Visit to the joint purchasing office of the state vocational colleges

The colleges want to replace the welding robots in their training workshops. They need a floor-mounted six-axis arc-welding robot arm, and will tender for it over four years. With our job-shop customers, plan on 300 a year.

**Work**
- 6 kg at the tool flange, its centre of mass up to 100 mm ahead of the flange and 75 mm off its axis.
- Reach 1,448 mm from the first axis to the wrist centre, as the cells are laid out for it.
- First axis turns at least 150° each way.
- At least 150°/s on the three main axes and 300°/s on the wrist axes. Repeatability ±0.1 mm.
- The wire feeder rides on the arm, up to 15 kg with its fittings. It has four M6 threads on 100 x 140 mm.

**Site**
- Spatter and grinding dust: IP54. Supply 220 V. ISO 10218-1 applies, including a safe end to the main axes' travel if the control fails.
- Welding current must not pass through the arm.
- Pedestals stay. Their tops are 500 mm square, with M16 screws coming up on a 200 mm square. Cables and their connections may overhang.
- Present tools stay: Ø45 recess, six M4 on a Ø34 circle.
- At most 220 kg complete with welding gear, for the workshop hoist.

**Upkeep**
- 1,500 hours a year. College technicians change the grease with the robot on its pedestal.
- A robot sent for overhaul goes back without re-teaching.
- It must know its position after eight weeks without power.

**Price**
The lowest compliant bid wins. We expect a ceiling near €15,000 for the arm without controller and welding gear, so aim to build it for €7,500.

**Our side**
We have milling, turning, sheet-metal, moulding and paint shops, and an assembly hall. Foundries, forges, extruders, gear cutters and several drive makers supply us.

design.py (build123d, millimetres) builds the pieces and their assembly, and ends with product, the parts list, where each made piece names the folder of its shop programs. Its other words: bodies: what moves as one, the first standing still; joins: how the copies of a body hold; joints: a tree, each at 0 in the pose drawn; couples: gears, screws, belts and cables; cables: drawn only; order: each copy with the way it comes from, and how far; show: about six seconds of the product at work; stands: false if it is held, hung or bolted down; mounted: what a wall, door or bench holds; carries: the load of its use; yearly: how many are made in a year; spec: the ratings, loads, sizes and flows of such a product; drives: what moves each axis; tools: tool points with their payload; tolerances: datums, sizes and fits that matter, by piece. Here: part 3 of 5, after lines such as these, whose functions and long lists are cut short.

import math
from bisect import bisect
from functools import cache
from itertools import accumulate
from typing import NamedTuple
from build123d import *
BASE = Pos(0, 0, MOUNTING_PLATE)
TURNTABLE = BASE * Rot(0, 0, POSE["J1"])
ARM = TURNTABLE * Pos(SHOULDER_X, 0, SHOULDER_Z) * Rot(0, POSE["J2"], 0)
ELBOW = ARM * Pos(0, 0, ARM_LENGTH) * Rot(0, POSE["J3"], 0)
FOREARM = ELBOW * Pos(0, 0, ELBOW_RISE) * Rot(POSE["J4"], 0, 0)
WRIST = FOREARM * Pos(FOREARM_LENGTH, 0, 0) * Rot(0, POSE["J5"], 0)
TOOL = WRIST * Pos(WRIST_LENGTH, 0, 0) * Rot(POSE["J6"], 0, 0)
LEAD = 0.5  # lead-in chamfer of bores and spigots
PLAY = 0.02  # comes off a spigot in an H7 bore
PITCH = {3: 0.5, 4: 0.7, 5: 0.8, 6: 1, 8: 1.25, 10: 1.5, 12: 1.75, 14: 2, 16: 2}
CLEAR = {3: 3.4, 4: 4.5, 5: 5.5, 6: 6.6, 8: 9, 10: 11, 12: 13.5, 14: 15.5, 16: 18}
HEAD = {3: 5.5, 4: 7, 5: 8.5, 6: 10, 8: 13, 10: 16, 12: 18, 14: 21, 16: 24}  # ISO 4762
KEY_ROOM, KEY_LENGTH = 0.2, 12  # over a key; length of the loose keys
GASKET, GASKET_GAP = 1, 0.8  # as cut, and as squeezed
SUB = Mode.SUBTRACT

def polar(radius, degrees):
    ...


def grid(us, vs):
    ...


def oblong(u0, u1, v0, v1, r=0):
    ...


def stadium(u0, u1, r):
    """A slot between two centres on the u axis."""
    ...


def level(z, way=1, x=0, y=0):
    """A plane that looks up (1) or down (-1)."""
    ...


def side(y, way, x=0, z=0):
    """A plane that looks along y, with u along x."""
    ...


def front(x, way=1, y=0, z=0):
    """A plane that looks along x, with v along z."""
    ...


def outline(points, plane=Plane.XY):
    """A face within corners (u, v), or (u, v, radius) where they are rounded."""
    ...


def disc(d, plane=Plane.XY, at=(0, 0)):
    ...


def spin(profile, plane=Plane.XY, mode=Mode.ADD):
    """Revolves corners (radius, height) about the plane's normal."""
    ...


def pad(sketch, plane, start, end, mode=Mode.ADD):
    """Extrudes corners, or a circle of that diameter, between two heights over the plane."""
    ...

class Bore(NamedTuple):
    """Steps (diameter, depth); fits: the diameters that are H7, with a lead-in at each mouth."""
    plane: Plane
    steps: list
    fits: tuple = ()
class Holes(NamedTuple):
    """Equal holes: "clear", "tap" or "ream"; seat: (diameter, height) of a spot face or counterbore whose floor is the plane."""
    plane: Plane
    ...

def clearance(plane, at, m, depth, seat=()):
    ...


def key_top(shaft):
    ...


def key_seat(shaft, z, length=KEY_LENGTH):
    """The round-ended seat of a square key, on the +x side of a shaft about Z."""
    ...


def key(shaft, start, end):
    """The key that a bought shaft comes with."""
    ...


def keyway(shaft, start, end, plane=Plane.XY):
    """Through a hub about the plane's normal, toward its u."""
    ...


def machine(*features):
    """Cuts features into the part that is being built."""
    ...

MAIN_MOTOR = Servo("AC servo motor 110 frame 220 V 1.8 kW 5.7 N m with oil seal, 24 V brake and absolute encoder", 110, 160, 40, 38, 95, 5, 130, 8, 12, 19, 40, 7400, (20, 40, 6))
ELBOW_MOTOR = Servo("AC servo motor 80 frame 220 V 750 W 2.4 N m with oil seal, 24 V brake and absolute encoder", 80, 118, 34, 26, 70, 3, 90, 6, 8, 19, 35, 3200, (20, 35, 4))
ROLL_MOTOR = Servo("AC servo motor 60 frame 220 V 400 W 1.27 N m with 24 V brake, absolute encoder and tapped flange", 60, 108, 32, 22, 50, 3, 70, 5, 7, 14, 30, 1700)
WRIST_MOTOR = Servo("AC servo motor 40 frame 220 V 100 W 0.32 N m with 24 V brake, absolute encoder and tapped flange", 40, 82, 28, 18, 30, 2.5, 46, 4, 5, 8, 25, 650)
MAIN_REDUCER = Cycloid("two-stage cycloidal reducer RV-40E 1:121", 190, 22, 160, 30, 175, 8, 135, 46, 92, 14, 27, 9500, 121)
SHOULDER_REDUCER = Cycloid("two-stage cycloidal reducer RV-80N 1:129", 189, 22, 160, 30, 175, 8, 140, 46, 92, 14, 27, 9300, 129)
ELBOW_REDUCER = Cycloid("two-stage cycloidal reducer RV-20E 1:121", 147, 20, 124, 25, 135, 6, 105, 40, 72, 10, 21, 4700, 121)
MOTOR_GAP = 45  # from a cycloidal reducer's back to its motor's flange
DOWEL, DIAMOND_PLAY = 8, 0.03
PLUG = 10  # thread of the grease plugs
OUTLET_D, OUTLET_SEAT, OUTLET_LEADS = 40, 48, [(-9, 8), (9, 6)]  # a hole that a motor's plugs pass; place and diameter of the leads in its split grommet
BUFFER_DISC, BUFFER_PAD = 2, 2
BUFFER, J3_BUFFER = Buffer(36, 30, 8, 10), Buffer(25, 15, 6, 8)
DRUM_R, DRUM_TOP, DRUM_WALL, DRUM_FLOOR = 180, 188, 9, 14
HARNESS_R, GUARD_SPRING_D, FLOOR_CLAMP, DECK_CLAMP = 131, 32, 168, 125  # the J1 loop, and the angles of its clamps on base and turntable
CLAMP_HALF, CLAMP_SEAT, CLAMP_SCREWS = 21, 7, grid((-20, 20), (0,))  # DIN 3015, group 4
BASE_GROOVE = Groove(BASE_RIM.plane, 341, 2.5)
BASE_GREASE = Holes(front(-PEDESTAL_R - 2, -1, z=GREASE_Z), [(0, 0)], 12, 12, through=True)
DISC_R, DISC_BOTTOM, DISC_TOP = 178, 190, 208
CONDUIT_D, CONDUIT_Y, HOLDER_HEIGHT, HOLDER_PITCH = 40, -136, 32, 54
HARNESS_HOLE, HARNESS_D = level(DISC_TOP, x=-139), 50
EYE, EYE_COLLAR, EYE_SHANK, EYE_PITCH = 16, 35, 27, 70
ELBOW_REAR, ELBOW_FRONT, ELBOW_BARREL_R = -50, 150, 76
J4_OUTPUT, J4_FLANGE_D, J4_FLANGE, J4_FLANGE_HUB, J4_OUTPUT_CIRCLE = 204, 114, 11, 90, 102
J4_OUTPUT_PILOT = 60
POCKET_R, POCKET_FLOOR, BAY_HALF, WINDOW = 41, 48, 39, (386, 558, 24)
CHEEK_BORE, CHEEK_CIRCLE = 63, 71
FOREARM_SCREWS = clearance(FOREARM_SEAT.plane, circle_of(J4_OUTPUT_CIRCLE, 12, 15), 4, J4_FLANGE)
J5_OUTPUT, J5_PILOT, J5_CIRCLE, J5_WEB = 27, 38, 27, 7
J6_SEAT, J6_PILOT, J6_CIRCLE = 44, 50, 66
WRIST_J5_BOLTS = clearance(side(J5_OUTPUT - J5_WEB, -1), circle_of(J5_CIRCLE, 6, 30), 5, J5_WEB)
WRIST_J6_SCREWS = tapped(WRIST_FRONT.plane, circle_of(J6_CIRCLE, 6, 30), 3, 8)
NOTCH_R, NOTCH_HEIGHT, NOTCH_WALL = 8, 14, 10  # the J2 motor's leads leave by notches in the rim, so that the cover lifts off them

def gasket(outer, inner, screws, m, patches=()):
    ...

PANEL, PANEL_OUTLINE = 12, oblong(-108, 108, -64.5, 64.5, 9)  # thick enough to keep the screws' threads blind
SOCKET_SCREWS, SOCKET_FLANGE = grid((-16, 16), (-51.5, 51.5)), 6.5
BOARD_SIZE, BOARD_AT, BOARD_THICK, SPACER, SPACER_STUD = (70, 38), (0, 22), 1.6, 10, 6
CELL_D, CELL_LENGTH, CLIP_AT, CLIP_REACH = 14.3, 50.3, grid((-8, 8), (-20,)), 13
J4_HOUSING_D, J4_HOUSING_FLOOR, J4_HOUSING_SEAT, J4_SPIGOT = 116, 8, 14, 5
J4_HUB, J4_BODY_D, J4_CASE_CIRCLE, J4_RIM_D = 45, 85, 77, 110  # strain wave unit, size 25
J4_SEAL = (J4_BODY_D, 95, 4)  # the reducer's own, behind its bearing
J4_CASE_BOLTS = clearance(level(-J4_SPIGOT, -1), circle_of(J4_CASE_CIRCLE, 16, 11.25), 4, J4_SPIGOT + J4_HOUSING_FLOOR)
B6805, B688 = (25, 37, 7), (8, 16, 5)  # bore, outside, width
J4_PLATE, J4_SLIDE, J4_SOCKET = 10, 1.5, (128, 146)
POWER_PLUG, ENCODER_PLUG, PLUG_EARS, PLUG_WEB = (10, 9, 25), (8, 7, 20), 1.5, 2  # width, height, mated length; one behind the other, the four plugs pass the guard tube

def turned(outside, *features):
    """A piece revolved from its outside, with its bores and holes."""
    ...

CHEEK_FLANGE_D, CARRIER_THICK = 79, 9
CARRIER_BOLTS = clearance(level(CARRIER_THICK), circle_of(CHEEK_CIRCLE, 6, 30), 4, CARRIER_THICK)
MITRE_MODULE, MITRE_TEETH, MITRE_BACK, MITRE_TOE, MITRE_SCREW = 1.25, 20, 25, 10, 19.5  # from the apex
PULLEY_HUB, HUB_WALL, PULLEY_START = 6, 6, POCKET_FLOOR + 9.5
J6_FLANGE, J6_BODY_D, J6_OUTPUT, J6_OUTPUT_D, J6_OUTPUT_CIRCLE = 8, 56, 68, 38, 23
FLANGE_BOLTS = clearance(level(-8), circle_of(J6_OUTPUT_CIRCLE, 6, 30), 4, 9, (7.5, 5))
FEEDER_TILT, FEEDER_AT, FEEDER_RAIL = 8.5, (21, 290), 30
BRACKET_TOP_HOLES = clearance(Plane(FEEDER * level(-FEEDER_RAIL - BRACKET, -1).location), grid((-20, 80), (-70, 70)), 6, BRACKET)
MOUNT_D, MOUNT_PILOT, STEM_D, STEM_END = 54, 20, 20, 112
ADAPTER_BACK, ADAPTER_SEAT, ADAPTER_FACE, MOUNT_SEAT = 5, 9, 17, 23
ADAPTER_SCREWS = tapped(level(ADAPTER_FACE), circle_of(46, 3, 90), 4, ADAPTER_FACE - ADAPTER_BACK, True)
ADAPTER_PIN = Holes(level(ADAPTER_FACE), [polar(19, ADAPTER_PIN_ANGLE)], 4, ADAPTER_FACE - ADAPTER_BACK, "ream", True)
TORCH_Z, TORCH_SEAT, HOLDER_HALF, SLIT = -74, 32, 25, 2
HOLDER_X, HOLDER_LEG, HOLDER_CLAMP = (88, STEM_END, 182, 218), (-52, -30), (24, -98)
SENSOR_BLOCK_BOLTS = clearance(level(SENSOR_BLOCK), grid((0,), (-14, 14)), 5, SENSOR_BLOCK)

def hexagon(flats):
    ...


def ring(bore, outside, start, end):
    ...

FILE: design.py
@cache
def make_lip_seal(shaft, outside, width):
    r, out = shaft / 2, outside / 2 + 0.15  # its rubber case is 0.3 over the bore
    with BuildPart() as seal:
        spin([(out, 0), (out, width), (r + 0.6, width), (r - 0.2, 1.2), (r + 0.8, 0.6), (r + 1.4, width - 1), (out - 1, width - 1), (out - 1, 0)])
    return seal.part


@cache
def make_bearing_ring(bore, outside, width, inner):
    split = bore + 0.32 * (outside - bore)
    return ring(bore, split, 0, width) if inner else ring(split + 0.1, outside, 0, width)


@cache
def make_screw_plug(m):
    with BuildPart() as plug:
        spin([(0, -8), (m / 2, -8), (m / 2, 0), (m / 2 + 2.5, 0), (m / 2 + 2.5, 2.5), (m / 2 + 2, 3), (0, 3)])
        pad(hexagon(m / 2), Plane.XY, -2, 3, SUB)
    return plug.part


@cache
def make_grease_fitting():
    with BuildPart() as fitting:
        spin([(2.5, -8), (PLUG / 2, -8), (PLUG / 2, 0), (6.5, 0), (6.5, 20), (4, 20), (4, 8), (2.5, 8)])
        pad(hexagon(14), Plane.XY, 0, 6)
        pad(5, Plane.XY, 0, 6, SUB)
    return fitting.part


PORT_HEAD, PORT_LENGTH = 6, 28


@cache
def make_grease_port():
    with BuildPart() as port:
        pad(hexagon(22), Plane.XY, 0, PORT_HEAD)
        spin([(0, 0), (8, 0), (8, -PANEL), (6.5, -PANEL), (6.5, -PORT_LENGTH), (0, -PORT_LENGTH)])
        machine(Bore(level(PORT_HEAD), [(PLUG, 11), (5, PORT_HEAD + PORT_LENGTH)]), Bore(level(-PORT_LENGTH, -1), [(8, 12)]))
    return port.part


@cache
def make_tube_grommet():
    r = BASE_GREASE.d / 2 + 0.2
    return spun([(4, -10), (r - LEAD, -10), (r, -9), (r, 0), (r + 2, 0), (r + 2, 2), (4, 2)])


@cache
def make_buffer_stud(b):
    return turned([(b.screw / 2 - LEAD, -b.stud), (b.screw / 2, LEAD - b.stud), (b.screw / 2, 0), (b.d / 2, 0), (b.d / 2, BUFFER_DISC)])


@cache
def make_buffer_core(b):
    """The honeycomb's cells aren't drawn"""
    return turned([(b.d / 2, BUFFER_DISC), (b.d / 2, BUFFER_DISC + b.core)])


@cache
def make_buffer_pad(b):
    return turned([(b.d / 2, BUFFER_DISC + b.core), (b.d / 2, b.height, 1)])


@cache
def make_key():
    seat = key_seat(B688[0], 0)
    with BuildPart() as bar:
        pad(seat.sketch, Plane.XY, 0, seat.height)
    return bar.part


@cache
def make_insulating_bush(m, sleeve, length, collar, thick):
    bore = m / 2 + 0.1
    return spun([(bore, -length), (sleeve / 2, -length), (sleeve / 2, 0), (collar / 2, 0), (collar / 2, thick), (bore, thick)])


SEALING_WASHER = (5, 10, 1)


@cache
def make_sealing_washer():
    return ring(*SEALING_WASHER[:2], 0, SEALING_WASHER[2])


@cache
def make_split_grommet():
    """Its slits, by which the leads are laid in, are closed."""
    r = OUTLET_D / 2 + 0.3
    return turned([(r - 1, -6), (r, -5), (r, 0), (r + 3, 0), (r + 3, 4, 2)], *[Holes(level(4), [(u, 0)], d, 10, through=True) for u, d in OUTLET_LEADS])


@cache
def make_notch_seal(lead):
    """Its slit, from its foot to the lead's hole, is closed."""
    foot = GASKET_GAP - NOTCH_HEIGHT
    with BuildPart() as seal:
        for r, start, end in ((NOTCH_R + 2, -NOTCH_WALL - 2, -NOTCH_WALL), (NOTCH_R + 1, -NOTCH_WALL, 0), (NOTCH_R + 2, 0, 2)):
            pad([(-r, foot), (r, foot), (r, r, r), (-r, r, r)], Plane.XY, start, end)
        pad(lead, Plane.XY, -NOTCH_WALL - 2, 2, SUB)
    return seal.part


@cache
def make_harness_clamp():
    """One of the two halves; the ribs in its bore, which bite the guard, are left out"""
    with BuildPart() as half:
        pad(oblong(-29.5, 29.5, -15, 15, 3), Plane.XY, 0, CLAMP_HALF)
        pad(GUARD_SPRING_D, side(0, 1, z=CLAMP_HALF), -15, 15, SUB)
        machine(clearance(level(CLAMP_SEAT, -1), CLAMP_SCREWS, 6, CLAMP_HALF - CLAMP_SEAT, (11, CLAMP_SEAT)))
    return half.part


@cache
def make_wrist_plug(width, height, length):
    """Socket and latched plug as one piece; its ears snap into the J4 plate, whose outer face is at z = 0"""
    half = width / 2
    with BuildPart() as body:
        pad(oblong(-half, half, -height / 2, height / 2, 1), Plane.XY, -length / 2, length / 2)
        pad(oblong(-half - 2, half + 2, -height / 2 - 1, height / 2 + 1, 1), Plane.XY, -PLUG_WEB - 1.5, -PLUG_WEB)
        ear = [(0, 9), (PLUG_EARS - 0.1, 8), (PLUG_EARS - 0.1, 3), (PLUG_EARS + 0.5, 0), (PLUG_EARS - 0.1, 0), (PLUG_EARS - 0.1, -1.5), (0.8, -1.5), (0.8, 7), (0, 7)]
        for way in (1, -1):
            pad([(way * (half + u), z) for u, z in ear], Plane.XZ, -2, 2)
    return body.part


@cache
def make_grommet():
    r, deck = HARNESS_D / 2, DISC_TOP - DISC_BOTTOM
    with BuildPart() as grommet:
        spin([(r - 2.5, -deck - 2, 1), (r, -deck - 2), (r + 1.2, -deck), (r + 0.1, -deck), (r + 0.1, 0), (r + 2, 0), (r + 2, 2), (r - 2.5, 2, 1.5)])
    return grommet.part


@cache
def make_j1_seal():
    r, width, gap = BASE_GROOVE.bore / 2, BASE_GROOVE.width, DISC_BOTTOM - DRUM_TOP
    with BuildPart() as seal:
        # its foot is squeezed 12% in the groove, and the turntable bends its lip by 0.7
        spin([(r - 0.25, -BASE_GROOVE.depth), (r + width + 0.25, -BASE_GROOVE.depth), (r + width + 0.25, 0), (r + 1.6, 0), (r + width + 1, gap + 0.7), (r + width - 0.5, gap + 0.7), (r - 0.25, 0)])
    return seal.part


GLAND_LENGTH, GLAND_FLOOR, GLAND_BORE = 38, 14, 29
TRUNKS, TRUNK_APART = (12, 10), 6  # the arm's power and encoder trunks, and their distance from the middle of the conduit


@cache
def make_conduit_gland():
    with BuildPart() as gland:
        spin([(GLAND_BORE / 2, -11), (18, -11), (18, 0), (24.5, 0), (24.5, 8), (23.5, 9), (24.5, 10), (24, GLAND_LENGTH - 2), (22.5, GLAND_LENGTH), (CONDUIT_D / 2 + 0.3, GLAND_LENGTH), (CONDUIT_D / 2 + 0.3, GLAND_FLOOR), (GLAND_BORE / 2, GLAND_FLOOR)])
    return gland.part


@cache
def make_cord_grip():
    return turned([(GLAND_BORE / 2 + 0.3, 5), (GLAND_BORE / 2 + 0.3, GLAND_FLOOR)], *[Holes(level(GLAND_FLOOR), [(0, way * TRUNK_APART)], d, GLAND_FLOOR, through=True) for d, way in zip(TRUNKS, (1, -1))])


@cache
def make_conduit_boot():
    """Drawn free; it is stretched over the gland."""
    return spun([(23, 1), (31, 1), (31, 6, 4), (26, GLAND_LENGTH - 15), (23, GLAND_LENGTH - 15)])


@cache
def make_hose_clip():
    with BuildPart() as clip:
        spin([(24.2, GLAND_LENGTH - 14), (25.6, GLAND_LENGTH - 14), (25.6, GLAND_LENGTH - 2), (24, GLAND_LENGTH - 2)])
    return clip.part


HOLDER_SEAT = 8


@cache
def make_conduit_holder():
    with BuildPart() as holder:
        spin([(0, -18), (36, -18, 2), (36, -10), (33, -9), (33, 9), (36, 10), (36, 18, 2), (0, 18)], side(0, 1, z=HOLDER_HEIGHT))
        pad(oblong(-35, 35, -15, 15, 4), Plane.XY, 0, HOLDER_HEIGHT)
        pad(100, Plane.XY, -10, 0, SUB)
        spin([(0, -18), (26, -18), (CONDUIT_D / 2 + 0.6, -6), (CONDUIT_D / 2 + 0.6, 6), (26, 18), (0, 18)], side(0, 1, z=HOLDER_HEIGHT), SUB)
        machine(clearance(level(HOLDER_SEAT), grid((-HOLDER_PITCH / 2, HOLDER_PITCH / 2), (0,)), 6, HOLDER_SEAT, (11, 70)))
    return holder.part


@cache
def make_socket():
    with BuildPart() as socket:
        pad(oblong(-22.5, 22.5, -57.5, 57.5, 5), Plane.XY, 0, SOCKET_FLANGE)
        pad(oblong(-21.5, 21.5, -46.5, 46.5, 5), Plane.XY, SOCKET_FLANGE, 28)
        pad(oblong(-17, 17, -42, 42, 2), Plane.XY, -16, 0)
        machine(clearance(level(SOCKET_FLANGE), SOCKET_SCREWS, 4, SOCKET_FLANGE))
        for way in (1, -1):
            for u in (-24, 21.5):
                pad([(way * 28, 12, 4), (way * 42, 12, 4), (way * 52, 40, 3), (way * 24, 40, 3)], front(u), 0, 2.5)
    return socket.part


@cache
def make_socket_gasket():
    return gasket(outline(oblong(-22.5, 22.5, -57.5, 57.5, 5)), outline(oblong(-17.5, 17.5, -43, 43, 2)), SOCKET_SCREWS, 4)


HOOD_OUTLETS = [Pos(0, 16, 94) * Rot(12, 0, 0), Pos(0, -34, 74) * Rot(60, 0, 0)]


@cache
def make_hood():
    with BuildPart() as hood:
        pad([(-46.5, 28), (46.5, 28), (46.5, 76, 14), (26, 96, 10), (-16, 88, 10), (-46.5, 66, 10)], front(0), -21.4, 21.4)
        fillet(hood.edges().filter_by(Plane.YZ).filter_by(lambda e: e.center().Z > 29), 4)
        for at in HOOD_OUTLETS:
            spin([(0, -10), (13, -10), (13, 14), (9, 22), (0, 22)], Plane(at))
    return hood.part


@cache
def make_spacer(m, length):
    with BuildPart() as spacer:
        pad(hexagon(HEAD[m]), Plane.XY, 0, length)
        pad(m, Plane.XY, -SPACER_STUD, 0)
        pad(m, Plane.XY, length - 7, length, SUB)
    return spacer.part


@cache
def make_cell():
    return turned([(CELL_D / 2 - 0.4, 0), (CELL_D / 2, 0.5), (CELL_D / 2, CELL_LENGTH - 1.7), (CELL_D / 2 - 0.4, CELL_LENGTH - 1.2), (2.5, CELL_LENGTH - 1.2), (2.5, CELL_LENGTH)])


@cache
def make_cell_clip():
    with BuildPart() as clip:
        pad(CELL_D + 2, side(0, 1, -CLIP_REACH, CELL_D / 2 + 1), -6, 6)
        pad(oblong(-CLIP_REACH, 5, -6, 6), Plane.XY, 0, 2)
        pad(CELL_D, side(0, 1, -CLIP_REACH, CELL_D / 2 + 1), -6, 6, SUB)
        machine(clearance(level(2), [(0, 0)], 4, 2))
    return clip.part

# ---------------------------------------------------------------- servo motors: flange at z = 0, shaft toward +z, plugs toward +x
def motor_section(m, start, end):
    """The finned square body, its corners relieved for the screws."""
    half = m.frame / 2
    pad(oblong(-half, half, -half, half, 0.16 * m.frame), Plane.XY, start, end)
    with Locations(*[(u, v, (start + end) / 2) for u, v in m.bolts]):
        Cylinder(HEAD[m.screw] / 2 + 0.6, end - start, mode=SUB)
    with Locations((0, 0, (start + end) / 2)), PolarLocations(half, 4), Locations((0, -0.17 * m.frame), (0, 0.17 * m.frame)):
        Box(0.04 * m.frame, 0.05 * m.frame, end - start, mode=SUB)


def motor_outlet(m, encoder):
    """Where the lead leaves the power or the encoder plug; z points along it."""
    if m.frame > 100:
        return Pos(m.frame / 2 + 56, 21, 10 - m.length) if encoder else Pos(m.frame / 2 + 66, -21, -58)
    if m.frame < 50 and encoder:
        return Pos(m.frame / 2 + 6.5, 0, -m.length - 1)
    return Pos(m.frame / 2 + 6.5, 0.25 * m.frame, -m.length - m.encoder / 2 if encoder else m.brake + 10 - m.length) * Rot(-90, 0, 0)


def motor_plug(m, encoder):
    """A keyed socket with its angled plug."""
    at = motor_outlet(m, encoder)
    if m.frame > 100:
        knee, d = at * Pos(0, 0, -30), 22 if encoder else 28
        spin([(0, -42), (d / 2, -42, 9), (d / 2, -10), (d / 2 - 4, 0), (0, 0)], Plane(at))
        spin([(0, 0), (d / 2 - 2, 0), (d / 2 - 2, 16), (d / 2 + 1, 16), (d / 2 + 1, 30), (d / 2 - 1, 30), (d / 2 - 1, knee.position.X - 30), (0, knee.position.X - 30)], front(30, 1, knee.position.Y, knee.position.Z))
    else:
        pad(oblong(-13, 6, -7, 7, 2), Plane(at), -14 if m.frame < 50 and encoder else -0.5 * m.frame, 0)


def motor_fit(m):
    """Diameters of the journal, the bearings, the magnets and the stator, and the bearings' width."""
    return m.shaft + 1, 0.42 * m.frame + 2, 0.48 * m.frame, 0.84 * m.frame, 0.12 * m.frame


@cache
def make_motor_housing(m):
    journal, bearing, magnet, stator, width = motor_fit(m)
    half = m.frame / 2
    with BuildPart() as housing:
        motor_section(m, m.brake - m.length, -m.flange)
        pad(oblong(-half, half, -half, half, 0.09 * m.frame), Plane.XY, -m.flange, 0)
        spin([(0, 0), (m.spigot / 2 - PLAY / 2, 0), (m.spigot / 2 - PLAY / 2, m.spigot_height - LEAD), (m.spigot / 2 - LEAD, m.spigot_height), (0, m.spigot_height)])
        pad(m.seal[1] if m.seal else m.frame * 0.2 + m.shaft, Plane.XY, -2, m.spigot_height, SUB)
        motor_plug(m, False)
        machine(Bore(level(m.brake - m.length, -1), [(stator, m.length - m.brake - width - 2), (bearing, m.length - m.brake - 2)]))
        machine(Holes(level(0), m.bolts, CLEAR[m.screw] if m.frame > 70 else m.screw, m.flange, through=True))
    return housing.part


@cache
def make_motor_stator(m):
    journal, bearing, magnet, stator, width = motor_fit(m)
    start, end = m.brake - m.length + 1, -width - 3
    with BuildPart() as core:
        spin([(magnet / 2 + 0.5, start + width), (magnet / 2 + 2, start + width), (magnet / 2 + 2, start, 1), (stator / 2 - 2, start, 1), (stator / 2 - 2, start + width), (stator / 2, start + width), (stator / 2, end - width), (stator / 2 - 2, end - width), (stator / 2 - 2, end, 1), (magnet / 2 + 2, end, 1), (magnet / 2 + 2, end - width), (magnet / 2 + 0.5, end - width)])
    return core.part


@cache
def make_motor_bearing(m):
    journal, bearing, magnet, stator, width = motor_fit(m)
    return ring(journal + 0.06, bearing, 0, width)


@cache
def make_motor_rotor(m):
    journal, bearing, magnet, stator, width = motor_fit(m)
    rear, brake, code = m.brake - m.length, -m.length + 4, -m.length - m.encoder / 2
    with BuildPart() as rotor:
        spin([(0, code - 1), (0.25 * m.frame, code - 1), (0.25 * m.frame, code), (journal / 4, code), (journal / 4, brake), (0.34 * m.frame, brake), (0.34 * m.frame, brake + 3), (journal / 2, brake + 3), (journal / 2, rear + 0.05), (journal / 2 + 2, rear + 0.05), (journal / 2 + 2, rear + width), (magnet / 2, rear + width), (magnet / 2, -2 * width - 3), (journal / 2 + 2, -2 * width - 3), (journal / 2 + 2, -width - 2.05), (journal / 2, -width - 2.05), (journal / 2, m.spigot_height), (m.shaft / 2, m.spigot_height), (m.shaft / 2, m.shaft_length - LEAD), (m.shaft / 2 - LEAD, m.shaft_length), (0, m.shaft_length)])
        key(m.shaft, 9, m.shaft_length - 2)
        if m.frame > 70:  # end thread M6
            pad(6, Plane.XY, m.shaft_length - 16, m.shaft_length, SUB)
    return rotor.part


@cache
def make_motor_brake(m):
    journal, bearing, magnet, stator, width = motor_fit(m)
    with BuildPart() as brake:
        motor_section(m, -m.length, m.brake - m.length)
        machine(Bore(level(m.brake - m.length), [(bearing, width), (journal + 2, m.brake)]))
        pad(0.72 * m.frame, Plane.XY, -m.length + 3.7, -m.length + 7.3, SUB)
    return brake.part


@cache
def make_motor_encoder(m):
    r = 0.42 * m.frame
    with BuildPart() as encoder:
        spin([(0, -m.length - m.encoder), (r, -m.length - m.encoder, 0.05 * m.frame), (r, -m.length), (0, -m.length)])
        motor_plug(m, True)
        pad(0.6 * m.frame, Plane.XY, -m.length - m.encoder + 4, -m.length, SUB)
    return encoder.part


# ---------------------------------------------------------------- cycloidal reducers: seat at z = 0, output toward +z
# Discs and cranks ride with the carrier, without their teeth and their orbit
PINION_D, PINION_END, GEAR_HUB = 20, 62, 34
SPIGOT_CORD = 2.5


def main_bearings(r):
    """Bore, outside diameter, width and the heights of the angular-contact pair."""
    return r.output_d - 12, r.spigot_d - 14, 10, (2 - r.spigot, r.output - 24)


def spigot_seal(r):
    return r.spigot_d - 2 * SPIGOT_CORD


@cache
def make_cycloid_case(r):
    bore, outside, width, heights = main_bearings(r)
    d, groove = r.spigot_d / 2 - PLAY / 2, r.spigot_d / 2 - 0.8 * SPIGOT_CORD
    with BuildPart() as case:
        spin([(outside / 2, -r.spigot), (d - 2, -r.spigot), (d - 2, -14), (d, -12), (d, -8.8), (groove, -8.8), (groove, -5.2), (d, -5.2), (d, 0), (r.flange_d / 2, 0), (r.flange_d / 2, r.flange - 1), (r.flange_d / 2 - 1, r.flange), (d, r.flange), (d, r.output - 7), (d - 1, r.output - 6), (r.output_d / 2 + 0.1, r.output - 6), (r.output_d / 2 + 0.1, heights[1] + width), (outside / 2, heights[1] + width), (outside / 2, heights[1]), (outside / 2 - 2, heights[1]), (outside / 2 - 2, heights[0] + width), (outside / 2, heights[0] + width)])
        machine(clearance(level(r.flange), r.bolts, r.screw, r.flange))
    return case.part


@cache
def make_cycloid_bearing(r):
    bore, outside, width, heights = main_bearings(r)
    return ring(bore + 0.06, outside, 0, width)


def crank_places(r):
    return grid((0,), (-0.25 * r.output_d, 0.25 * r.output_d))


@cache
def make_cycloid_carrier(r):
    bore, outside, width, heights = main_bearings(r)
    gap = heights[0] + width + 1, r.output - r.output_depth - 3
    with BuildPart() as carrier:
        spin([(0, -r.spigot), (bore / 2 + 3, -r.spigot), (bore / 2 + 3, heights[0] - 0.05), (bore / 2, heights[0] - 0.05), (bore / 2, heights[1] + width + 0.05), (r.output_d / 2 - PLAY / 2, heights[1] + width + 0.05), (r.output_d / 2 - PLAY / 2, r.output - LEAD), (r.output_d / 2 - LEAD, r.output), (0, r.output)])
        pad(bore + 1, Plane.XY, *gap, SUB)
        with Locations(*[(u, v, sum(gap) / 2) for u, v in r.output_bolts]):
            Cylinder(0.07 * r.output_d, gap[1] - gap[0])
        pad(PINION_D + 0.2, Plane.XY, -r.spigot, r.output, SUB)
        machine(Holes(level(r.output), r.output_bolts, r.output_screw, r.output_depth, through=True), Holes(level(r.output), r.dowel, DOWEL, 12, through=True))
        machine(Holes(level(gap[1] + 8), crank_places(r), 0.12 * r.output_d, gap[1] - gap[0] + 16, through=True))
    return carrier.part


@cache
def make_cycloid_disc(r):
    bore, outside, width, heights = main_bearings(r)
    thick = (r.output - r.output_depth - 3 - heights[0] - width - 1) / 2
    with BuildPart() as plate:
        pad(outside - 8, Plane.XY, 0.2, thick - 0.2)
        machine(*[Holes(level(thick), at, d, thick, through=True) for at, d in ((r.output_bolts, 0.14 * r.output_d + 5), (crank_places(r), 0.24 * r.output_d), ([(0, 0)], PINION_D + 6))])
    return plate.part


@cache
def make_cycloid_crank(r):
    bore, outside, width, heights = main_bearings(r)
    start, end = heights[0] + width + 1, r.output - r.output_depth - 3
    with BuildPart() as crank:
        pad(0.12 * r.output_d, Plane.XY, start - 8, end + 8)
        pad(0.24 * r.output_d, level(0, x=1.3), start + 0.2, (start + end) / 2)
        pad(0.24 * r.output_d, level(0, x=-1.3), (start + end) / 2, end - 0.2)
    return crank.part


@cache
def make_input_gear(m):
    """In the motor's frame; its teeth aren't drawn."""
    with BuildPart() as gear:
        spin([(3.3, PINION_END), (PINION_D / 2 - 1, PINION_END), (PINION_D / 2, PINION_END - 1), (PINION_D / 2, MOTOR_GAP - 1), (GEAR_HUB / 2, MOTOR_GAP - 1), (GEAR_HUB / 2, 7), (m.shaft / 2 + LEAD, 7), (m.shaft / 2, 7 + LEAD), (m.shaft / 2, m.shaft_length), (3.3, m.shaft_length)])
        keyway(m.shaft, 7, m.shaft_length - 1)
    return gear.part


# ---------------------------------------------------------------- strain-wave reducers; seat at z = 0
J4_CASE = ELBOW_FRONT + J4_HOUSING_FLOOR
J4_LENGTH, J4_RIM = J4_OUTPUT - J4_CASE, 20
J5_FLANGE, J5_LENGTH = 7, POCKET_FLOOR - J5_OUTPUT


def spun(profile, *features):
    with BuildPart() as piece:
        spin(profile)
        machine(*features)
    return piece.part


@cache
def make_j4_spline():
    r = J4_BODY_D / 2 - PLAY / 2
    return spun([(18.6, 0), (r - LEAD, 0), (r, LEAD), (r, 30), (39, 30), (39, 41), (32, 41), (32, 10), (18.6, 10)], Holes(level(0, -1), J4_CASE_BOLTS.at, 4, 9, through=True))


@cache
def make_j4_roller():
    return ring(78, 92, 31, 41)


@cache
def make_j4_flexspline():
    top, pilot, r, back, seal = J4_LENGTH, J4_OUTPUT_PILOT / 2 - PLAY / 2, J4_RIM_D / 2, J4_LENGTH - J4_RIM, J4_SEAL[1] / 2
    return spun([(18.6, top + 3), (pilot, top + 3), (pilot, top), (r, top), (r, back + 1), (r - 1, back), (seal, back), (seal, back + J4_SEAL[2]), (46.05, back + J4_SEAL[2]), (46.05, 41.05), (31.8, 41.05), (31.8, 11), (31, 11), (31, 43), (18.6, 43)],
                Holes(level(top), FOREARM_SCREWS.at, 4, 11, through=True))


@cache
def make_j4_generator():
    mouth, floor = (x - J4_CASE for x in J4_SOCKET)
    hub = B6805[0] / 2 + HUB_WALL
    with BuildPart() as generator:
        spin([(12.5, mouth), (hub, mouth), (hub, 12), (30.9, 12), (30.9, 23), (hub, 23), (hub, J4_LENGTH + 1), (10.5, J4_LENGTH + 1), (10.5, floor), (12.5, floor)])
        keyway(B6805[0], mouth, floor)
        pad(4, front(0, z=mouth + 8), 0, hub, SUB)
    return generator.part


@cache
def make_j5_spline():
    d = CHEEK_BORE / 2 - PLAY / 2
    return spun([(4.1, 9), (18, 9), (18, J5_FLANGE), (CHEEK_FLANGE_D / 2, J5_FLANGE), (CHEEK_FLANGE_D / 2, 0), (d, 0), (d, 2.5 - J5_LENGTH), (28, 2.5 - J5_LENGTH), (28, -10), (22, -10), (22, 4), (4.1, 4)], clearance(level(J5_FLANGE), CARRIER_BOLTS.at, 4, J5_FLANGE))


@cache
def make_j5_roller():
    return ring(42.1, 56, 2.5 - J5_LENGTH, -10)


@cache
def make_j5_flexspline():
    return spun([(0, -J5_LENGTH), (J5_PILOT / 2 - PLAY / 2, -J5_LENGTH), (J5_PILOT / 2 - PLAY / 2, 2.4 - J5_LENGTH), (21, 2.4 - J5_LENGTH), (21, -9.9), (21.8, -9.9), (21.8, 3), (21, 3), (21, -9), (0, -9)], Holes(level(-J5_LENGTH, -1), WRIST_J5_BOLTS.at, 5, 9, through=True))


@cache
def make_j5_generator():
    end = WRIST_MOTOR.shaft_length
    with BuildPart() as generator:
        spin([(0, -5), (20.9, -5), (20.9, 2), (4, 2), (4, end - LEAD), (3.5, end), (0, end)])
        key(WRIST_MOTOR.shaft, 10, end - 2)
    return generator.part


@cache
def make_j6_spline():
    hub, pilot, body, top = MITRE_BACK + 0.5 - J6_SEAT, J6_PILOT / 2 - PLAY / 2, J6_BODY_D / 2 - PLAY / 2, J6_OUTPUT - J6_SEAT - 2
    return spun([(5.1, hub), (14, hub), (14, -6), (pilot, -6), (pilot, 0), (36.5, 0), (36.5, J6_FLANGE), (body, J6_FLANGE), (body, top), (25.5, top), (25.5, 13), (18.5, 13), (18.5, -2), (5.1, -2)], clearance(level(J6_FLANGE), WRIST_J6_SCREWS.at, 3, J6_FLANGE))


@cache
def make_j6_roller():
    return ring(J6_OUTPUT_D + 0.1, 51, 13, J6_OUTPUT - J6_SEAT - 2)


@cache
def make_j6_flexspline():
    top = J6_OUTPUT - J6_SEAT
    return spun([(0, top), (J6_OUTPUT_D / 2 - PLAY / 2, top), (J6_OUTPUT_D / 2 - PLAY / 2, 13.05), (18.3, 13.05), (18.3, -1), (17.6, -1), (17.6, 12), (0, 12)], Holes(level(top), FLANGE_BOLTS.at, 4, 9, through=True))


@cache
def make_j6_generator():
    toe, shoulder = MITRE_TOE - J6_SEAT, MITRE_BACK - J6_SEAT
    with BuildPart() as generator:
        spin([(0, toe), (3.5, toe), (4, toe + LEAD), (4, shoulder), (5, shoulder), (5, 0), (17.5, 0), (17.5, 6), (0, 6)])
        key(B688[0], shoulder - 1 - KEY_LENGTH, shoulder - 1)
    return generator.part


# ---------------------------------------------------------------- belts, pulleys and mitre gears
BELT_PITCH, BELT_BACK, PITCH_LINE = 3, 1.25, 0.38  # HTD 3M
ROLL_TEETH, ROLL_BELT, WRIST_TEETH, WRIST_BELT = 40, 9, 24, 6


def pulley_radius(teeth):
    return teeth * BELT_PITCH / 2 / math.pi - PITCH_LINE


@cache
def make_pulley(teeth, bore, belt, outer_flange=True):
    r, start, end = pulley_radius(teeth), PULLEY_HUB + 1, PULLEY_HUB + belt + 2
    with BuildPart() as pulley:
        pad(2 * r, Plane.XY, start, end)
        with Locations((0, 0, (start + end) / 2)), PolarLocations(r - 0.3, teeth):
            Cylinder(0.95, end - start, mode=SUB)
        pad(bore + 2 * HUB_WALL, Plane.XY, 0, PULLEY_HUB)
        pad(2 * r + 5, Plane.XY, PULLEY_HUB, start)
        if outer_flange:
            pad(2 * r + 5, Plane.XY, end, end + 1)
        pad(bore, Plane.XY, 0, end + 1, SUB)
        keyway(bore, 0, end + 1)
        pad(4, front(0, z=PULLEY_HUB / 2), 0, bore / 2 + HUB_WALL, SUB)
    return pulley.part


@cache
def make_belt(teeth, centres, width):
    """From a pulley at the origin to one on +x; teeth are drawn on the free spans."""
    r, start = pulley_radius(teeth), PULLEY_HUB + 1.5
    with BuildPart() as belt:
        pad(stadium(0, centres, r + BELT_BACK), Plane.XY, start, start + width)
        pad(stadium(0, centres, r), Plane.XY, start, start + width, SUB)
        with Locations(*[(u, v, start + width / 2) for u, v in grid(range(9, int(centres) - 8, BELT_PITCH), (-r, r))]):
            Box(1.6, 2.2, width)
    return belt.part


@cache
def make_mitre_gear():
    """Apex at the origin, a tooth on +x."""
    cone = MITRE_MODULE * MITRE_TEETH / math.sqrt(2)  # the cone distance, and the radius of the equivalent spur wheel
    base, scale_in, half = cone * math.cos(math.radians(20)), 0.72, (math.pi * MITRE_MODULE / 2 - 0.14) / 2 / cone
    involute = lambda r: math.tan(a := math.acos(min(base / r, 1))) - a
    on_back = lambda r, a: Vector(*polar(r / math.sqrt(2), math.degrees(a) * math.sqrt(2)), cone * math.sqrt(2) - r / math.sqrt(2))
    radii = [cone + MITRE_MODULE * k for k in (-1.6, -0.8, -0.3, 0.3, 0.95)]
    flank = [(r, half + involute(cone) - involute(r)) for r in radii]
    corners = [Vector(r / math.sqrt(2), way * r * a, cone * math.sqrt(2) - r / math.sqrt(2)) for way in (1, -1) for r, a in flank[::way]]
    tooth = Solid.make_loft([Wire.make_polygon([p * k for p in corners]) for k in (0.999, scale_in)], ruled=True)
    root, heel = on_back(cone - 1.25 * MITRE_MODULE, 0), on_back(cone - 3 * MITRE_MODULE, 0)
    with BuildPart() as gear:
        spin([(4, MITRE_TOE + 0.5), (root.X * scale_in - 0.6, MITRE_TOE + 0.5), (root.X * scale_in - 0.05, root.Z * scale_in - 0.05), (root.X, root.Z), (heel.X, heel.Z), (heel.X, MITRE_BACK - 1), (5.1, MITRE_BACK - 1), (5.1, MITRE_BACK), (4, MITRE_BACK)])
        with PolarLocations(0, MITRE_TEETH):
            add(tooth)
        keyway(B688[0], MITRE_TOE, MITRE_BACK)
        pad(4, front(0, z=MITRE_SCREW), 0, 12, SUB)
    return gear.part


# ---------------------------------------------------------------- wire feeder: x toward the torch, z up from the case's underside
FEEDER_HALF, FEEDER_SECTION = 132, [(-85, 0), (74, 0), (74, 151, 3), (49, 172, 3), (-60, 172, 3), (-85, 151, 3)]
FEEDER_DOOR, WIRE_LINE = oblong(22, 90, 62, 180), (0, 56)
DOOR_SCREWS = clearance(side(74, 1, z=72), grid((-100, 100), (0,)), 4, 1.5)
LOUVRES, LOUVRE_LENGTH = grid((-76, -8, 60), (27, 46, 112, 135)), 46
INLET_D, INLET_COLLAR = 20, 3  # the live wire enters by a boss of the drive's plastic frame, which passes the case's wall
FEEDER_INLET = front(-FEEDER_HALF - INLET_COLLAR, -1, *WIRE_LINE)  # in line with the rolls and the torch
FEEDER_TERMINAL, TERMINAL_D, TERMINAL_STUD = side(74, 1, -34, 30), 24, (12, -16, 20)  # the weld lead's insulated stud: across, and its ends
FEEDER_GAS, FEEDER_AIR = front(-FEEDER_HALF, -1, -50, 12), front(FEEDER_HALF, 1, -56, 14)  # shielding gas, and air that blows out the nozzle
FITTING_LENGTH, GAS_LENGTH, FITTING_THREAD, WIRE_BORE, VALVE_LENGTH = 28, 58, 8, 2, 30
FEEDER_SCREWS = [*(side(-85, -1, x, 9) for x in (-104, 70, 122)), *(side(-78, -1, x, 5 - FEEDER_RAIL) for x in (-84, -28, 28)), *(side(-74, -1, x, -11) for x in (-88, 101)), *(side(-60, -1, x, -10) for x in (-56, -15))]
FEEDER_SOCKET = front(FEEDER_HALF, 1, *WIRE_LINE)
PLUG_LENGTH, COLLAR_LENGTH, SPRING_LENGTH, SPRING_SAG = 134, 27, 104, 5


@cache
def feeder_shell():
    with BuildPart() as shell:
        pad(FEEDER_SECTION, front(0), -FEEDER_HALF, FEEDER_HALF)
        pad([(-83.5, 1.5), (72.5, 1.5), (72.5, 150.3, 2), (48.4, 170.5, 2), (-59.4, 170.5, 2), (-83.5, 150.3, 2)], front(0), 1.5 - FEEDER_HALF, FEEDER_HALF - 1.5, SUB)
    return shell.part


@cache
def make_feeder_case():
    with BuildPart() as case:
        add(feeder_shell())
        pad(FEEDER_DOOR, front(0), -140, 140, SUB)
        for x, z in LOUVRES:
            pad([(-84.5, z + 5), (-85, z + 5), (-90, z - 2), (-90, z - 3.5), (-84.5, z + 3)], front(x), -LOUVRE_LENGTH / 2, LOUVRE_LENGTH / 2)
            pad(stadium(3.5 - LOUVRE_LENGTH / 2, LOUVRE_LENGTH / 2 - 3.5, 2.5), side(-85, -1, x, z - 1.5), -2, 0, SUB)
        pad(20, level(0, x=-118, y=-70), -22, 0)
        pad(30, FEEDER_SOCKET, -2, 0, SUB)
        pad(INLET_D, FEEDER_INLET, -INLET_COLLAR - 2, 0, SUB)
        pad(TERMINAL_D, FEEDER_TERMINAL, -2, 0, SUB)
        for port in (FEEDER_GAS, FEEDER_AIR):  # the valves
            pad(oblong(-11, 11, -11, 11), port, -VALVE_LENGTH, -1.5)
            machine(Bore(port, [(PLUG, FITTING_THREAD), (WIRE_BORE, VALVE_LENGTH + 1)]))
        pad(oblong(-98, 124, -78, 78, 4), Plane.XY, -FEEDER_RAIL, 10 - FEEDER_RAIL)
        for x in (-80, 106):
            pad(oblong(x - 14, x + 14, -74, 72, 3), Plane.XY, 10 - FEEDER_RAIL, 0)
        pad(oblong(-70, 96, -60, 60), Plane.XY, 10 - FEEDER_RAIL, 0)
        for u, v in DOOR_SCREWS.at:
            pad(oblong(u - 8, u + 8, -8, 26), DOOR_SCREWS.plane, -11.5, -1.5)
        for at in FEEDER_SCREWS:
            pad(8, at, -7, -1)
            pad(4, at, -7, 0, SUB)
        machine(Holes(level(-FEEDER_RAIL, -1), BRACKET_TOP_HOLES.at, 6, 10, through=True), Holes(DOOR_SCREWS.plane, DOOR_SCREWS.at, 4, 11.5, through=True))
    return case.part


@cache
def make_feeder_door():
    with BuildPart() as door:
        add(feeder_shell())
        pad(FEEDER_DOOR, front(0), -140, 140, Mode.INTERSECT)
        machine(DOOR_SCREWS)
    return door.part


@cache
def make_feeder_drive():
    with BuildPart() as drive:
        pad(oblong(-70, 110, 1.5, 110, 6), side(-8, -1), 0, 12)
        pad(66, side(-20, -1, 20, 50), 0, 54)
        pad(62, front(20, -1, -48, 98), 0, 125)
        for x, z in grid((-10, 50), (WIRE_LINE[1] - 15.5, WIRE_LINE[1] + 15.5)):
            spin([(0, 0), (17, 0), (17, 3), (15, 3), (15, 7), (14.4, 8), (15, 9), (15, 14), (0, 14)], side(-8, 1, x, z))
        for x in (-45, 85):
            pad(16, level(75, x=x, y=-2), 0, 60)
        spin([(1, -50), (10, -50), (10, -8), (20, -8), (20, -1.5), (15, -1.5), (15, 0), (16.5, 0), (16.5, 14), (1, 14)], FEEDER_SOCKET)
        pad(oblong(-60, -48, WIRE_LINE[1] - 6, WIRE_LINE[1] + 6), side(-8, -1), -13, 0)
        r, wall = INLET_D / 2, -INLET_COLLAR
        spin([(PLUG / 2, 0), (r + 3, 0), (r + 3, wall), (r, wall), (r, wall - FITTING_THREAD), (0, wall - FITTING_THREAD), (0, -FITTING_THREAD), (PLUG / 2, -FITTING_THREAD)], FEEDER_INLET)
        for start, end in ((FITTING_THREAD - FEEDER_HALF - INLET_COLLAR, -24), (64, FEEDER_HALF - 50)):  # guide tubes to and from the rolls
            pad(6, front(0, 1, *WIRE_LINE), start, end)
            pad(WIRE_BORE, front(0, 1, *WIRE_LINE), start, end, SUB)
    return drive.part


@cache
def make_feeder_terminal():
    bore, r = TERMINAL_STUD[0] / 2, TERMINAL_D / 2
    return spun([(bore, -8), (r + 5, -8), (r + 5, -1.5), (r, -1.5), (r, 0), (r + 5, 0), (r + 5, 6), (r, 6), (r, 10), (bore, 10)])


@cache
def make_feeder_stud():
    d, inner, outer = TERMINAL_STUD
    return turned([(d / 2, inner), (d / 2, outer)])


@cache
def make_feeder_boot():
    bore, r, end = TERMINAL_STUD[0] / 2, TERMINAL_D / 2, TERMINAL_STUD[2]
    return spun([(r, 6), (r + 3, 6), (r + 3, end + 2), (bore + 2, end + 12), (bore, end + 12), (bore, end + 9), (r, end)])


@cache
def make_feeder_fitting(length):
    with BuildPart() as fitting:
        spin([(0, -FITTING_THREAD), (PLUG / 2, -FITTING_THREAD), (PLUG / 2, 0), (7, 0), (7, length - 12), (5.5, length - 11), (5.5, length), (0, length)])
        pad(hexagon(15), Plane.XY, 0, 6)
        pad(WIRE_BORE, Plane.XY, -FITTING_THREAD, length, SUB)
    return fitting.part


@cache
def make_feeder_screw():
    return turned([(2, -6), (2, 0), (4, 0), (4, 1), (2, 2.4)])


@cache
def make_torch_plug():
    """The Euro connector, with its collar nut M33 x 2."""
    return spun([(16.5, 2), (27, 2, 1), (27, 24, 2), (23.5, 27), (22.5, PLUG_LENGTH), (0, PLUG_LENGTH), (0, 14), (16.5, 14)])


@cache
def make_torch_collar():
    return spun([(0, 0), (23.5, 0), (23.5, COLLAR_LENGTH - 6, 6), (19, COLLAR_LENGTH), (0, COLLAR_LENGTH)])


@cache
def make_torch_spring():
    turns = 13
    step = SPRING_LENGTH / turns
    ribs = [p for k in range(turns) for p in ((18, k * step + 0.1), (22 - k / 6, (k + 0.25) * step), (22 - k / 6, (k + 0.75) * step))]
    return spun([(17.2, 0), *ribs, (17.2, SPRING_LENGTH)])


# ---------------------------------------------------------------- collision mount, torch and seam sensor
MOUNT_END, BELLOWS_END, TORCH_TAIL = 44, 64, 62
MOUNT_BOLTS = clearance(level(MOUNT_SEAT), ADAPTER_SCREWS.at, 4, MOUNT_SEAT - ADAPTER_FACE, (9, MOUNT_END - MOUNT_SEAT))
NECK_D, NECK_STRAIGHT, NECK_R, NECK_BEND, NECK_END, NOZZLE_LENGTH = 17, 115, 60, 30, 26, 62
NECK_START = HOLDER_X[3] + 2
NOZZLE = Pos(NECK_STRAIGHT, 0, NECK_R) * Rot(0, -NECK_BEND, 0) * Pos(NECK_END, 0, -NECK_R) * Rot(0, 90, 0)  # on the neck
SENSOR_OUTLINE = [(-22, 0, 3), (76, 0, 3), (96, -45, 6), (102, -86, 8), (68, -99, 8), (0, -90, 5)]
SENSOR_SCREWS = [(-8, -12), (4, -80), (34, -86), (64, -91), (93, -80), (88, -46), (70, -12), (34, -8)]
SENSOR_SOCKETS = [Plane((-22 + 22 * k, v, -90 * k), (0, 1, 0), (-90, 0, -22)) for k, v in ((0.5, -11), (0.78, 11))]


@cache
def make_collision_mount():
    r, pilot = MOUNT_D / 2, MOUNT_PILOT / 2 - PLAY / 2
    outside = [(pilot - LEAD, ADAPTER_FACE - 4), (pilot, ADAPTER_FACE - 4 + LEAD), (pilot, ADAPTER_FACE), (r, ADAPTER_FACE), (r, MOUNT_SEAT + 1), (r - 1, MOUNT_SEAT + 2), (r, MOUNT_SEAT + 3), (r, MOUNT_END - 1), (r - 1, MOUNT_END)]
    return turned(outside, MOUNT_BOLTS, Holes(level(ADAPTER_FACE + 5), ADAPTER_PIN.at, ADAPTER_PIN.d, 5, through=True))


@cache
def make_collision_bellows():
    folds = [(19 if k % 2 else 16, MOUNT_END + k * (BELLOWS_END - MOUNT_END) / 6) for k in range(7)]
    return spun([(STEM_D / 2, MOUNT_END), *folds, (STEM_D / 2, BELLOWS_END)])


@cache
def make_collision_stem():
    r = STEM_D / 2 - PLAY / 2
    with BuildPart() as stem:
        spin([(0, MOUNT_END), (r, MOUNT_END), (r, BELLOWS_END), (26, BELLOWS_END), (26, BELLOWS_END + 8), (13, BELLOWS_END + 10), (13, HOLDER_X[0]), (r, HOLDER_X[0]), (r, STEM_END - LEAD), (r - LEAD, STEM_END), (0, STEM_END)])
        key(STEM_D, HOLDER_X[0] + 2, STEM_END - 2)
        machine(Holes(level(BELLOWS_END + 10), MOUNT_BOLTS.at, MOUNT_BOLTS.seat[0], 10, through=True))  # the way to the mount's screws
    return stem.part


@cache
def make_torch_body():
    r = TORCH_SEAT / 2 - PLAY
    with BuildPart() as body:
        spin([(0, TORCH_TAIL), (17.5, TORCH_TAIL), (19.5, 110), (19.5, HOLDER_X[2] - 3), (19, HOLDER_X[2]), (r, HOLDER_X[2]), (r, NECK_START - 1), (r - 1, NECK_START), (7, NECK_START), (7, NECK_START - 20), (0, NECK_START - 20)])
        key(TORCH_SEAT, HOLDER_X[2] + 3, HOLDER_X[3] - 3)
    return body.part


@cache
def make_torch_neck():
    with BuildPart() as neck:
        with BuildLine(Plane.XZ):
            Line((0, 0), (NECK_STRAIGHT, 0))
            bend = CenterArc((NECK_STRAIGHT, NECK_R), NECK_R, -90, NECK_BEND)
            Line(bend @ 1, bend @ 1 + (bend % 1) * NECK_END)
        sweep(disc(NECK_D, front(0)))
        pad(14, front(0), -20, 0)
        spin([(0, 0), (6, 0), (6, 30), (4, 34), (3, NOZZLE_LENGTH), (0, NOZZLE_LENGTH)], Plane(NOZZLE))
    return neck.part


@cache
def make_torch_nozzle():
    return spun([(6, 0), (11.5, 0), (11.5, NOZZLE_LENGTH - 24), (9, NOZZLE_LENGTH), (7.5, NOZZLE_LENGTH), (9.5, NOZZLE_LENGTH - 24), (9.5, 22), (6, 22)])


@cache
def make_sensor():
    with BuildPart() as sensor:
        pad(SENSOR_OUTLINE, Plane.XZ, -HOLDER_HALF + 0.5, HOLDER_HALF - 0.5)
        pad([(70, 0), (90, 16), (91, 14.8), (73, 0)], Plane.XZ, -HOLDER_HALF + 0.5, HOLDER_HALF - 0.5)  # spatter shield
        pad([(81, -6), (94, -42), (90, -42), (77, -6)], Plane.XZ, -14, 14, SUB)  # camera window
        pad([(97.5, -52), (102, -78), (98, -78), (93.5, -52)], Plane.XZ, -8, 8, SUB)  # laser window
        machine(Holes(level(0), SENSOR_BLOCK_BOLTS.at, 5, 9, through=True))
    return sensor.part


@cache
def make_sensor_screw():
    with BuildPart() as head:
        spin([(0, 0), (2.8, 0), (2.8, 0.4), (1.5, 1.5), (0, 1.5)])
    return head.part


@cache
def make_sensor_plug():
    return spun([(0, 0), (9, 0), (9, 4), (7, 4), (7, 10), (8, 10), (8, 22), (6.5, 23), (6.5, 32), (4, 36), (0, 36)])


# ---------------------------------------------------------------- what goes where, and in what order
LINKS = {"base": BASE, "turntable": TURNTABLE, "lower arm": ARM, "elbow": ELBOW, "forearm": FOREARM, "wrist": WRIST, "flange": TOOL}
CARRIED = {"J1 rotor": "turntable", "J2 rotor": "turntable", "J3 rotor": "elbow", "J4 shaft": "elbow", "J4 rotor": "elbow", "J5 input": "forearm", "J5 rotor": "forearm", "J6 input": "wrist", "J6 cross shaft": "wrist", "J6 rotor": "forearm"}
FRAMES = LINKS | {body: LINKS[link] for body, link in CARRIED.items()}
RED, BLACK, STEEL, BRIGHT = "#e2231a paint", "black paint", "blackened steel", "aluminium"
PIECES, PLACES, BODIES, JOINS, COUPLES, SPINDLES, DRIVES = {}, {}, {body: [] for body in FRAMES}, [], [], [], {}
X, Y, Z = Vector(1, 0, 0), Vector(0, 1, 0), Vector(0, 0, 1)
FLIP = Rot(180, 0, 0)


def made(piece, material, finish):
    PIECES[piece] = {"folder": piece.lower().replace(" ", "_"), "material": material, "finish": finish}


def bought(piece, name, finish=None, material=None, grams=None, threads=()):
    PIECES[piece] = {key: value for key, value in dict(bought=name, finish=finish, material=material, grams=grams and round(grams, 1), threads=list(threads)).items() if value}


def threads(plane, at, d, depth, male=False, pitch=None):
    return [{"male": male, "d": d, "pitch": pitch or PITCH[d], "from": list(plane.from_local_coords((u, v, 0))), "to": list(plane.from_local_coords((u, v, -depth)))} for u, v in at]


def fit(piece, body, *places):
    """Sets copies of a piece on a body, in its link's frame, and gives their names."""
    known = PLACES.setdefault(piece, [])
    known += [FRAMES[body] * (at.location if isinstance(at, Plane) else at) for at in places or [Location()]]
    names = [f"{piece}-{k + 1}" for k in range(len(known) - max(len(places), 1), len(known))]
    BODIES[body] += names
    return names


def point(place, *at):
    return [round(v, 3) for v in (place * Pos(*at or (0, 0, 0))).position]


def heading(place, way=Z):
    return [round(v, 6) for v in (Location((0, 0, 0), place.orientation) * Pos(way)).position]


def put(copies, way=Z, travel=60, frame=None):
    """A step of the order; the way is in the first copy's own frame, unless a frame is named."""
    piece, _, number = copies[0].rpartition("-")
    return {"put": copies, "from": heading(frame or PLACES[piece][int(number) - 1], way), "travel": travel}


def unit(name, steps, frame, way, travel):
    """A group that is built on the bench, and then fitted."""
    return [{"group": name, "steps": steps}, put(["@" + name], way, travel, frame)]


def screws(body, m, length, places, travel=0):
    bought(piece := f"Screw M{m}x{length}", f"ISO4762 M{m}x{length}", STEEL)
    return put(fit(piece, body, *places), Z, travel or length + 4)


def washers(body, m, places):
    bought(piece := f"Washer M{m}", f"ISO7089 M{m}")
    return put(fit(piece, body, *places), Z, 6)


def on(place, holes, lift=0.0):
    return [place * at for at in holes.places(lift)]


def dowel(body, d, length, place, host):
    bought(piece := f"Dowel {d}x{length}", f"ISO2338 {d}x{length}")
    copies = fit(piece, body, *place)
    JOINS.extend([copy, host, "press"] for copy in copies)
    return put(copies, Z, length)


def diamond_pin(body, d, length, place, host):
    """Each is pressed in with its lands across the line to the spigot or the round dowel that it works with."""
    bought(piece := f"Diamond pin {d}x{length}", f"diamond locating pin {d} x {length}, hardened and ground, head e7", "steel", "steel", 0.005 * d * d * length)
    copies = fit(piece, body, *place)
    JOINS.extend([copy, host, "press"] for copy in copies)
    return put(copies, Z, length)


def o_ring(body, bore, cord, place):
    bought(piece := f"O-ring {bore:g}", f"ORING {bore:g}x{cord:g}")
    return fit(piece, body, place)


def face_seal(body, groove):
    return put(o_ring(body, groove.bore, groove.cord, groove.plane.offset(-groove.depth / 2)), Z, 10)


def plug(body, holes):
    return put(fit("Grease plug", body, *holes.places()), Z, 20)


def keyed(body, place, seat):
    """A loose key, laid into its seat."""
    return put(fit("Key", body, place * seat.plane.location), Z, 5)


def set_screw(body, place, shaft, z):
    """It bears on the key, and takes up its play."""
    return put(fit("Set screw M4x5", body, place * front(key_top(shaft) + 5, z=z).location), Z, 8)


def bearing(number, shaft_body, housing_body, place, shaft):
    """The inner ring is pressed on its shaft; the outer one slides into its seat."""
    inner, outer = fit(f"Bearing {number} inner", shaft_body, place), fit(f"Bearing {number} outer", housing_body, place)
    JOINS.append([*inner, shaft, "press"])
    return inner + outer


def pressed(piece, body, place, host, travel=20):
    copies = fit(piece, body, place)
    JOINS.append([*copies, host, "press"])
    return put(copies, Z, travel)


def buffers(name, body, holes):
    """One at each end of the thread through a lug."""
    return [put([copy for part in ("stud", "core", "pad") for copy in fit(f"{name} {part}", body, at)], Z, 12) for at in (holes.plane.location, holes.plane.offset(-holes.depth).location * FLIP)]


def harness_clamp(body, holes):
    seat = holes.plane.location
    return [put(fit("Harness clamp", body, seat), Z, 20), put(fit("Harness clamp", body, seat * Pos(0, 0, 2 * CLAMP_HALF) * FLIP), -Z, 20), screws(body, 6, 45, holes.places(2 * CLAMP_HALF - CLAMP_SEAT))]


def spindle(body, place):
    SPINDLES.append({"name": body, "type": "hinge", "on": CARRIED[body], "moves": body, "at": point(FRAMES[body] * place), "axis": heading(FRAMES[body] * place)})


MOTOR_NAMES = {MAIN_MOTOR: "Main motor", ELBOW_MOTOR: "J3 motor", ROLL_MOTOR: "J4 motor", WRIST_MOTOR: "Wrist motor"}
for m, name in MOTOR_NAMES.items():
    bought(f"{name} housing", m.name, BLACK, "aluminium", 0.2 * m.grams, threads(level(0), m.bolts, m.screw, m.flange) if m.frame < 70 else ())
    bought(f"{name} stator", m.name, "copper", "steel", 0.36 * m.grams)
    bought(f"{name} rotor", m.name, "steel", "steel", 0.18 * m.grams, threads(level(m.shaft_length), [(0, 0)], 6, 16) if m.frame > 70 else ())
    bought(f"{name} bearing", m.name, "steel", "steel", 0.015 * m.grams)
    bought(f"{name} brake", m.name, BLACK, "steel", 0.19 * m.grams)
    bought(f"{name} encoder", m.name, "black plastic", "PA6-GF30", 0.04 * m.grams)
    if m.seal:
        bought(f"{name} oil seal", m.name, "black rubber", "rubber FKM", m.seal[2])


def motor(joint, m, place):
    name, link, width = MOTOR_NAMES[m], CARRIED[f"{joint} rotor"], motor_fit(m)[4]
    fixed = [copy for part in ("housing", "stator", "brake", "encoder") for copy in fit(f"{name} {part}", link, place)]
    if m.seal:  # its lip looks into the reducer's grease
        fixed += fit(f"{name} oil seal", link, place * Pos(0, 0, m.spigot_height - 0.5) * FLIP)
    rotor = fit(f"{name} rotor", f"{joint} rotor", place)
    DRIVES[joint] = [fixed[1], *rotor]
    spindle(f"{joint} rotor", place)
    return fixed + rotor + fit(f"{name} bearing", link, place * Pos(0, 0, -2 - width), place * Pos(0, 0, m.brake - m.length - width))


CYCLOID_NAMES = {MAIN_REDUCER: "Main reducer", SHOULDER_REDUCER: "J2 reducer", ELBOW_REDUCER: "J3 reducer"}
for r, name in CYCLOID_NAMES.items():
    bought(f"{name} case", r.name, RED, "steel", 0.32 * r.grams)
    bought(f"{name} carrier", r.name, "steel", "steel", 0.36 * r.grams, threads(level(r.output), r.output_bolts, r.output_screw, r.output_depth))
    for part, share in (("bearing", 0.04), ("disc", 0.08), ("crank", 0.025), ("input gear", 0.03)):
        bought(f"{name} {part}", r.name, "steel", "steel", share * r.grams)

def cycloid(joint, r, link, output, seat, output_place):
    """The steps that set a reducer with its O-ring into its link; seat: the case's frame, output_place: the carrier's."""
    name, (_, _, width, heights) = CYCLOID_NAMES[r], main_bearings(r)
    start, end = heights[0] + width + 1, r.output - r.output_depth - 3
    parts = fit(f"{name} case", link, seat) + fit(f"{name} carrier", output, output_place)
    parts += fit(f"{name} bearing", link, *[seat * Pos(0, 0, z) for z in heights])
    parts += fit(f"{name} disc", output, output_place * Pos(1.3, 0, start), output_place * Pos(-1.3, 0, (start + end) / 2))
    parts += fit(f"{name} crank", output, *[output_place * Pos(u, v) for u, v in crank_places(r)])
    seal = o_ring(link, spigot_seal(r), SPIGOT_CORD, seat * Pos(0, 0, -7))
    JOINS.append([*seal, parts[0], "press"])  # the O-ring is stretched into its groove
    return unit(f"{joint} reducer", [{"put": parts}, {"put": seal, "in_place": "opened"}], FRAMES[link] * seat, Z, 60)


def main_drive(joint, m, r, place, groove, holes, sense):
    """The steps that fit a motor with its input gear behind a cycloidal reducer."""
    link, body = CARRIED[f"{joint} rotor"], f"{joint} rotor"
    parts, gear = motor(joint, m, place), fit(f"{CYCLOID_NAMES[r]} input gear", body, place)
    COUPLES.append({"follows": body, "drive": joint, "ratio": sense * r.ratio, "between": [*gear, f"{CYCLOID_NAMES[r]} carrier-1"], "unit": True})
    bench = [{"put": parts}, put(gear), screws(body, 6, PINION_END - m.shaft_length + 13, [place * Pos(0, 0, PINION_END)])]
    return [face_seal(link, groove), *unit(f"{joint} motor", bench, FRAMES[link] * place, -Z, 90), screws(link, m.screw, m.flange + 12 + m.flange // 12, holes.places(m.flange))]


def pulley(piece, body, place, shaft):
    copies = fit(piece, body, place)
    return copies, [put(copies, Z, 30), set_screw(body, place, shaft, PULLEY_HUB / 2)]


def belt(piece, link, place, follows, drive, pulleys):
    copies = fit(piece, link, place)
    COUPLES.append({"follows": follows, "drive": drive, "between": pulleys, "belt": copies[0]})
    return {"put": copies, "in_place": "wound"}  # it is laid slack between the flanges, before its motor is slid taut


for piece in ("Base", "Turntable"):
    made(piece, "cast iron", RED)
for piece in ("Lower arm", "J2 stop", "J3 stop"):
    made(piece, "ductile iron", RED)
for piece in ("Elbow housing", "Forearm", "Wrist housing", "Side cover", "Elbow cover", "Cable cover"):
    made(piece, "aluminium A356", RED)
for piece in ("J4 housing", "J4 plate", "Wrist nose"):
    made(piece, "aluminium 6061-T6", RED)
for piece in ("Bearing carrier", "Shaft sleeve", "Guard holder", "Tool adapter", "Torch holder", "Sensor block"):
    made(piece, "aluminium 6061-T6", BRIGHT)
made("J1 stop", "steel C45", RED)
for piece in ("J4 shaft", "Cartridge", "Cross shaft", "Tensioner"):
    made(piece, "steel C45", STEEL)
for piece in ("Side gasket", "Elbow gasket", "Cover gasket", "Plate gasket", "Battery gasket"):
    made(piece, "rubber NBR", "black rubber")
made("Tool flange", "stainless steel 303", "stainless steel")
for piece in ("Connector plate", "Battery cover"):
    made(piece, "aluminium 6061-T6", RED)
made("Mounting plate", "mild steel S235", "#f2f0e0 paint")
made("Motor plate", "mild steel S235", "zinc steel")
made("Feeder bracket", "mild steel S235", "#e8e8e4 paint")
made("Sensor plate", "aluminium 5052-H32", BRIGHT)
made("Guard tube", "acetal (POM)", "white plastic")
made("Guard bush", "acetal (POM)", "white plastic")
made("Insulator", "phenolic laminate", "#c9b48a plastic")
made("Feeder insulator", "phenolic laminate", "black plastic")
made("Battery board", "FR4", "green")

bought("Set screw M4x5", "ISO4026 M4x5", STEEL)
bought("Grease plug", "screw plug M10 with sealing ring", "zinc steel", "steel", 8, threads(level(0), [(0, 0)], PLUG, 8, True))
bought("Eye plug", "screw plug M16", RED, "steel", 18, threads(level(0), [(0, 0)], EYE, 8, True))
for piece, b in (("Buffer", BUFFER), ("J3 buffer", J3_BUFFER)):
    name = f"crush buffer {b.d} x {b.height}, aluminium honeycomb with polyurethane pad, {b.kilonewtons:.0f} kN over {b.stroke:.0f} mm, stud M{b.screw} x {b.stud}"
    bought(f"{piece} stud", name, "zinc steel", "steel", b.d / 2, threads(level(0), [(0, 0)], b.screw, b.stud, True))
    bought(f"{piece} core", name, BLACK, "aluminium", b.d ** 2 * b.core / 3200)
    bought(f"{piece} pad", name, "black rubber", "TPU", b.d ** 2 * BUFFER_PAD / 1060)
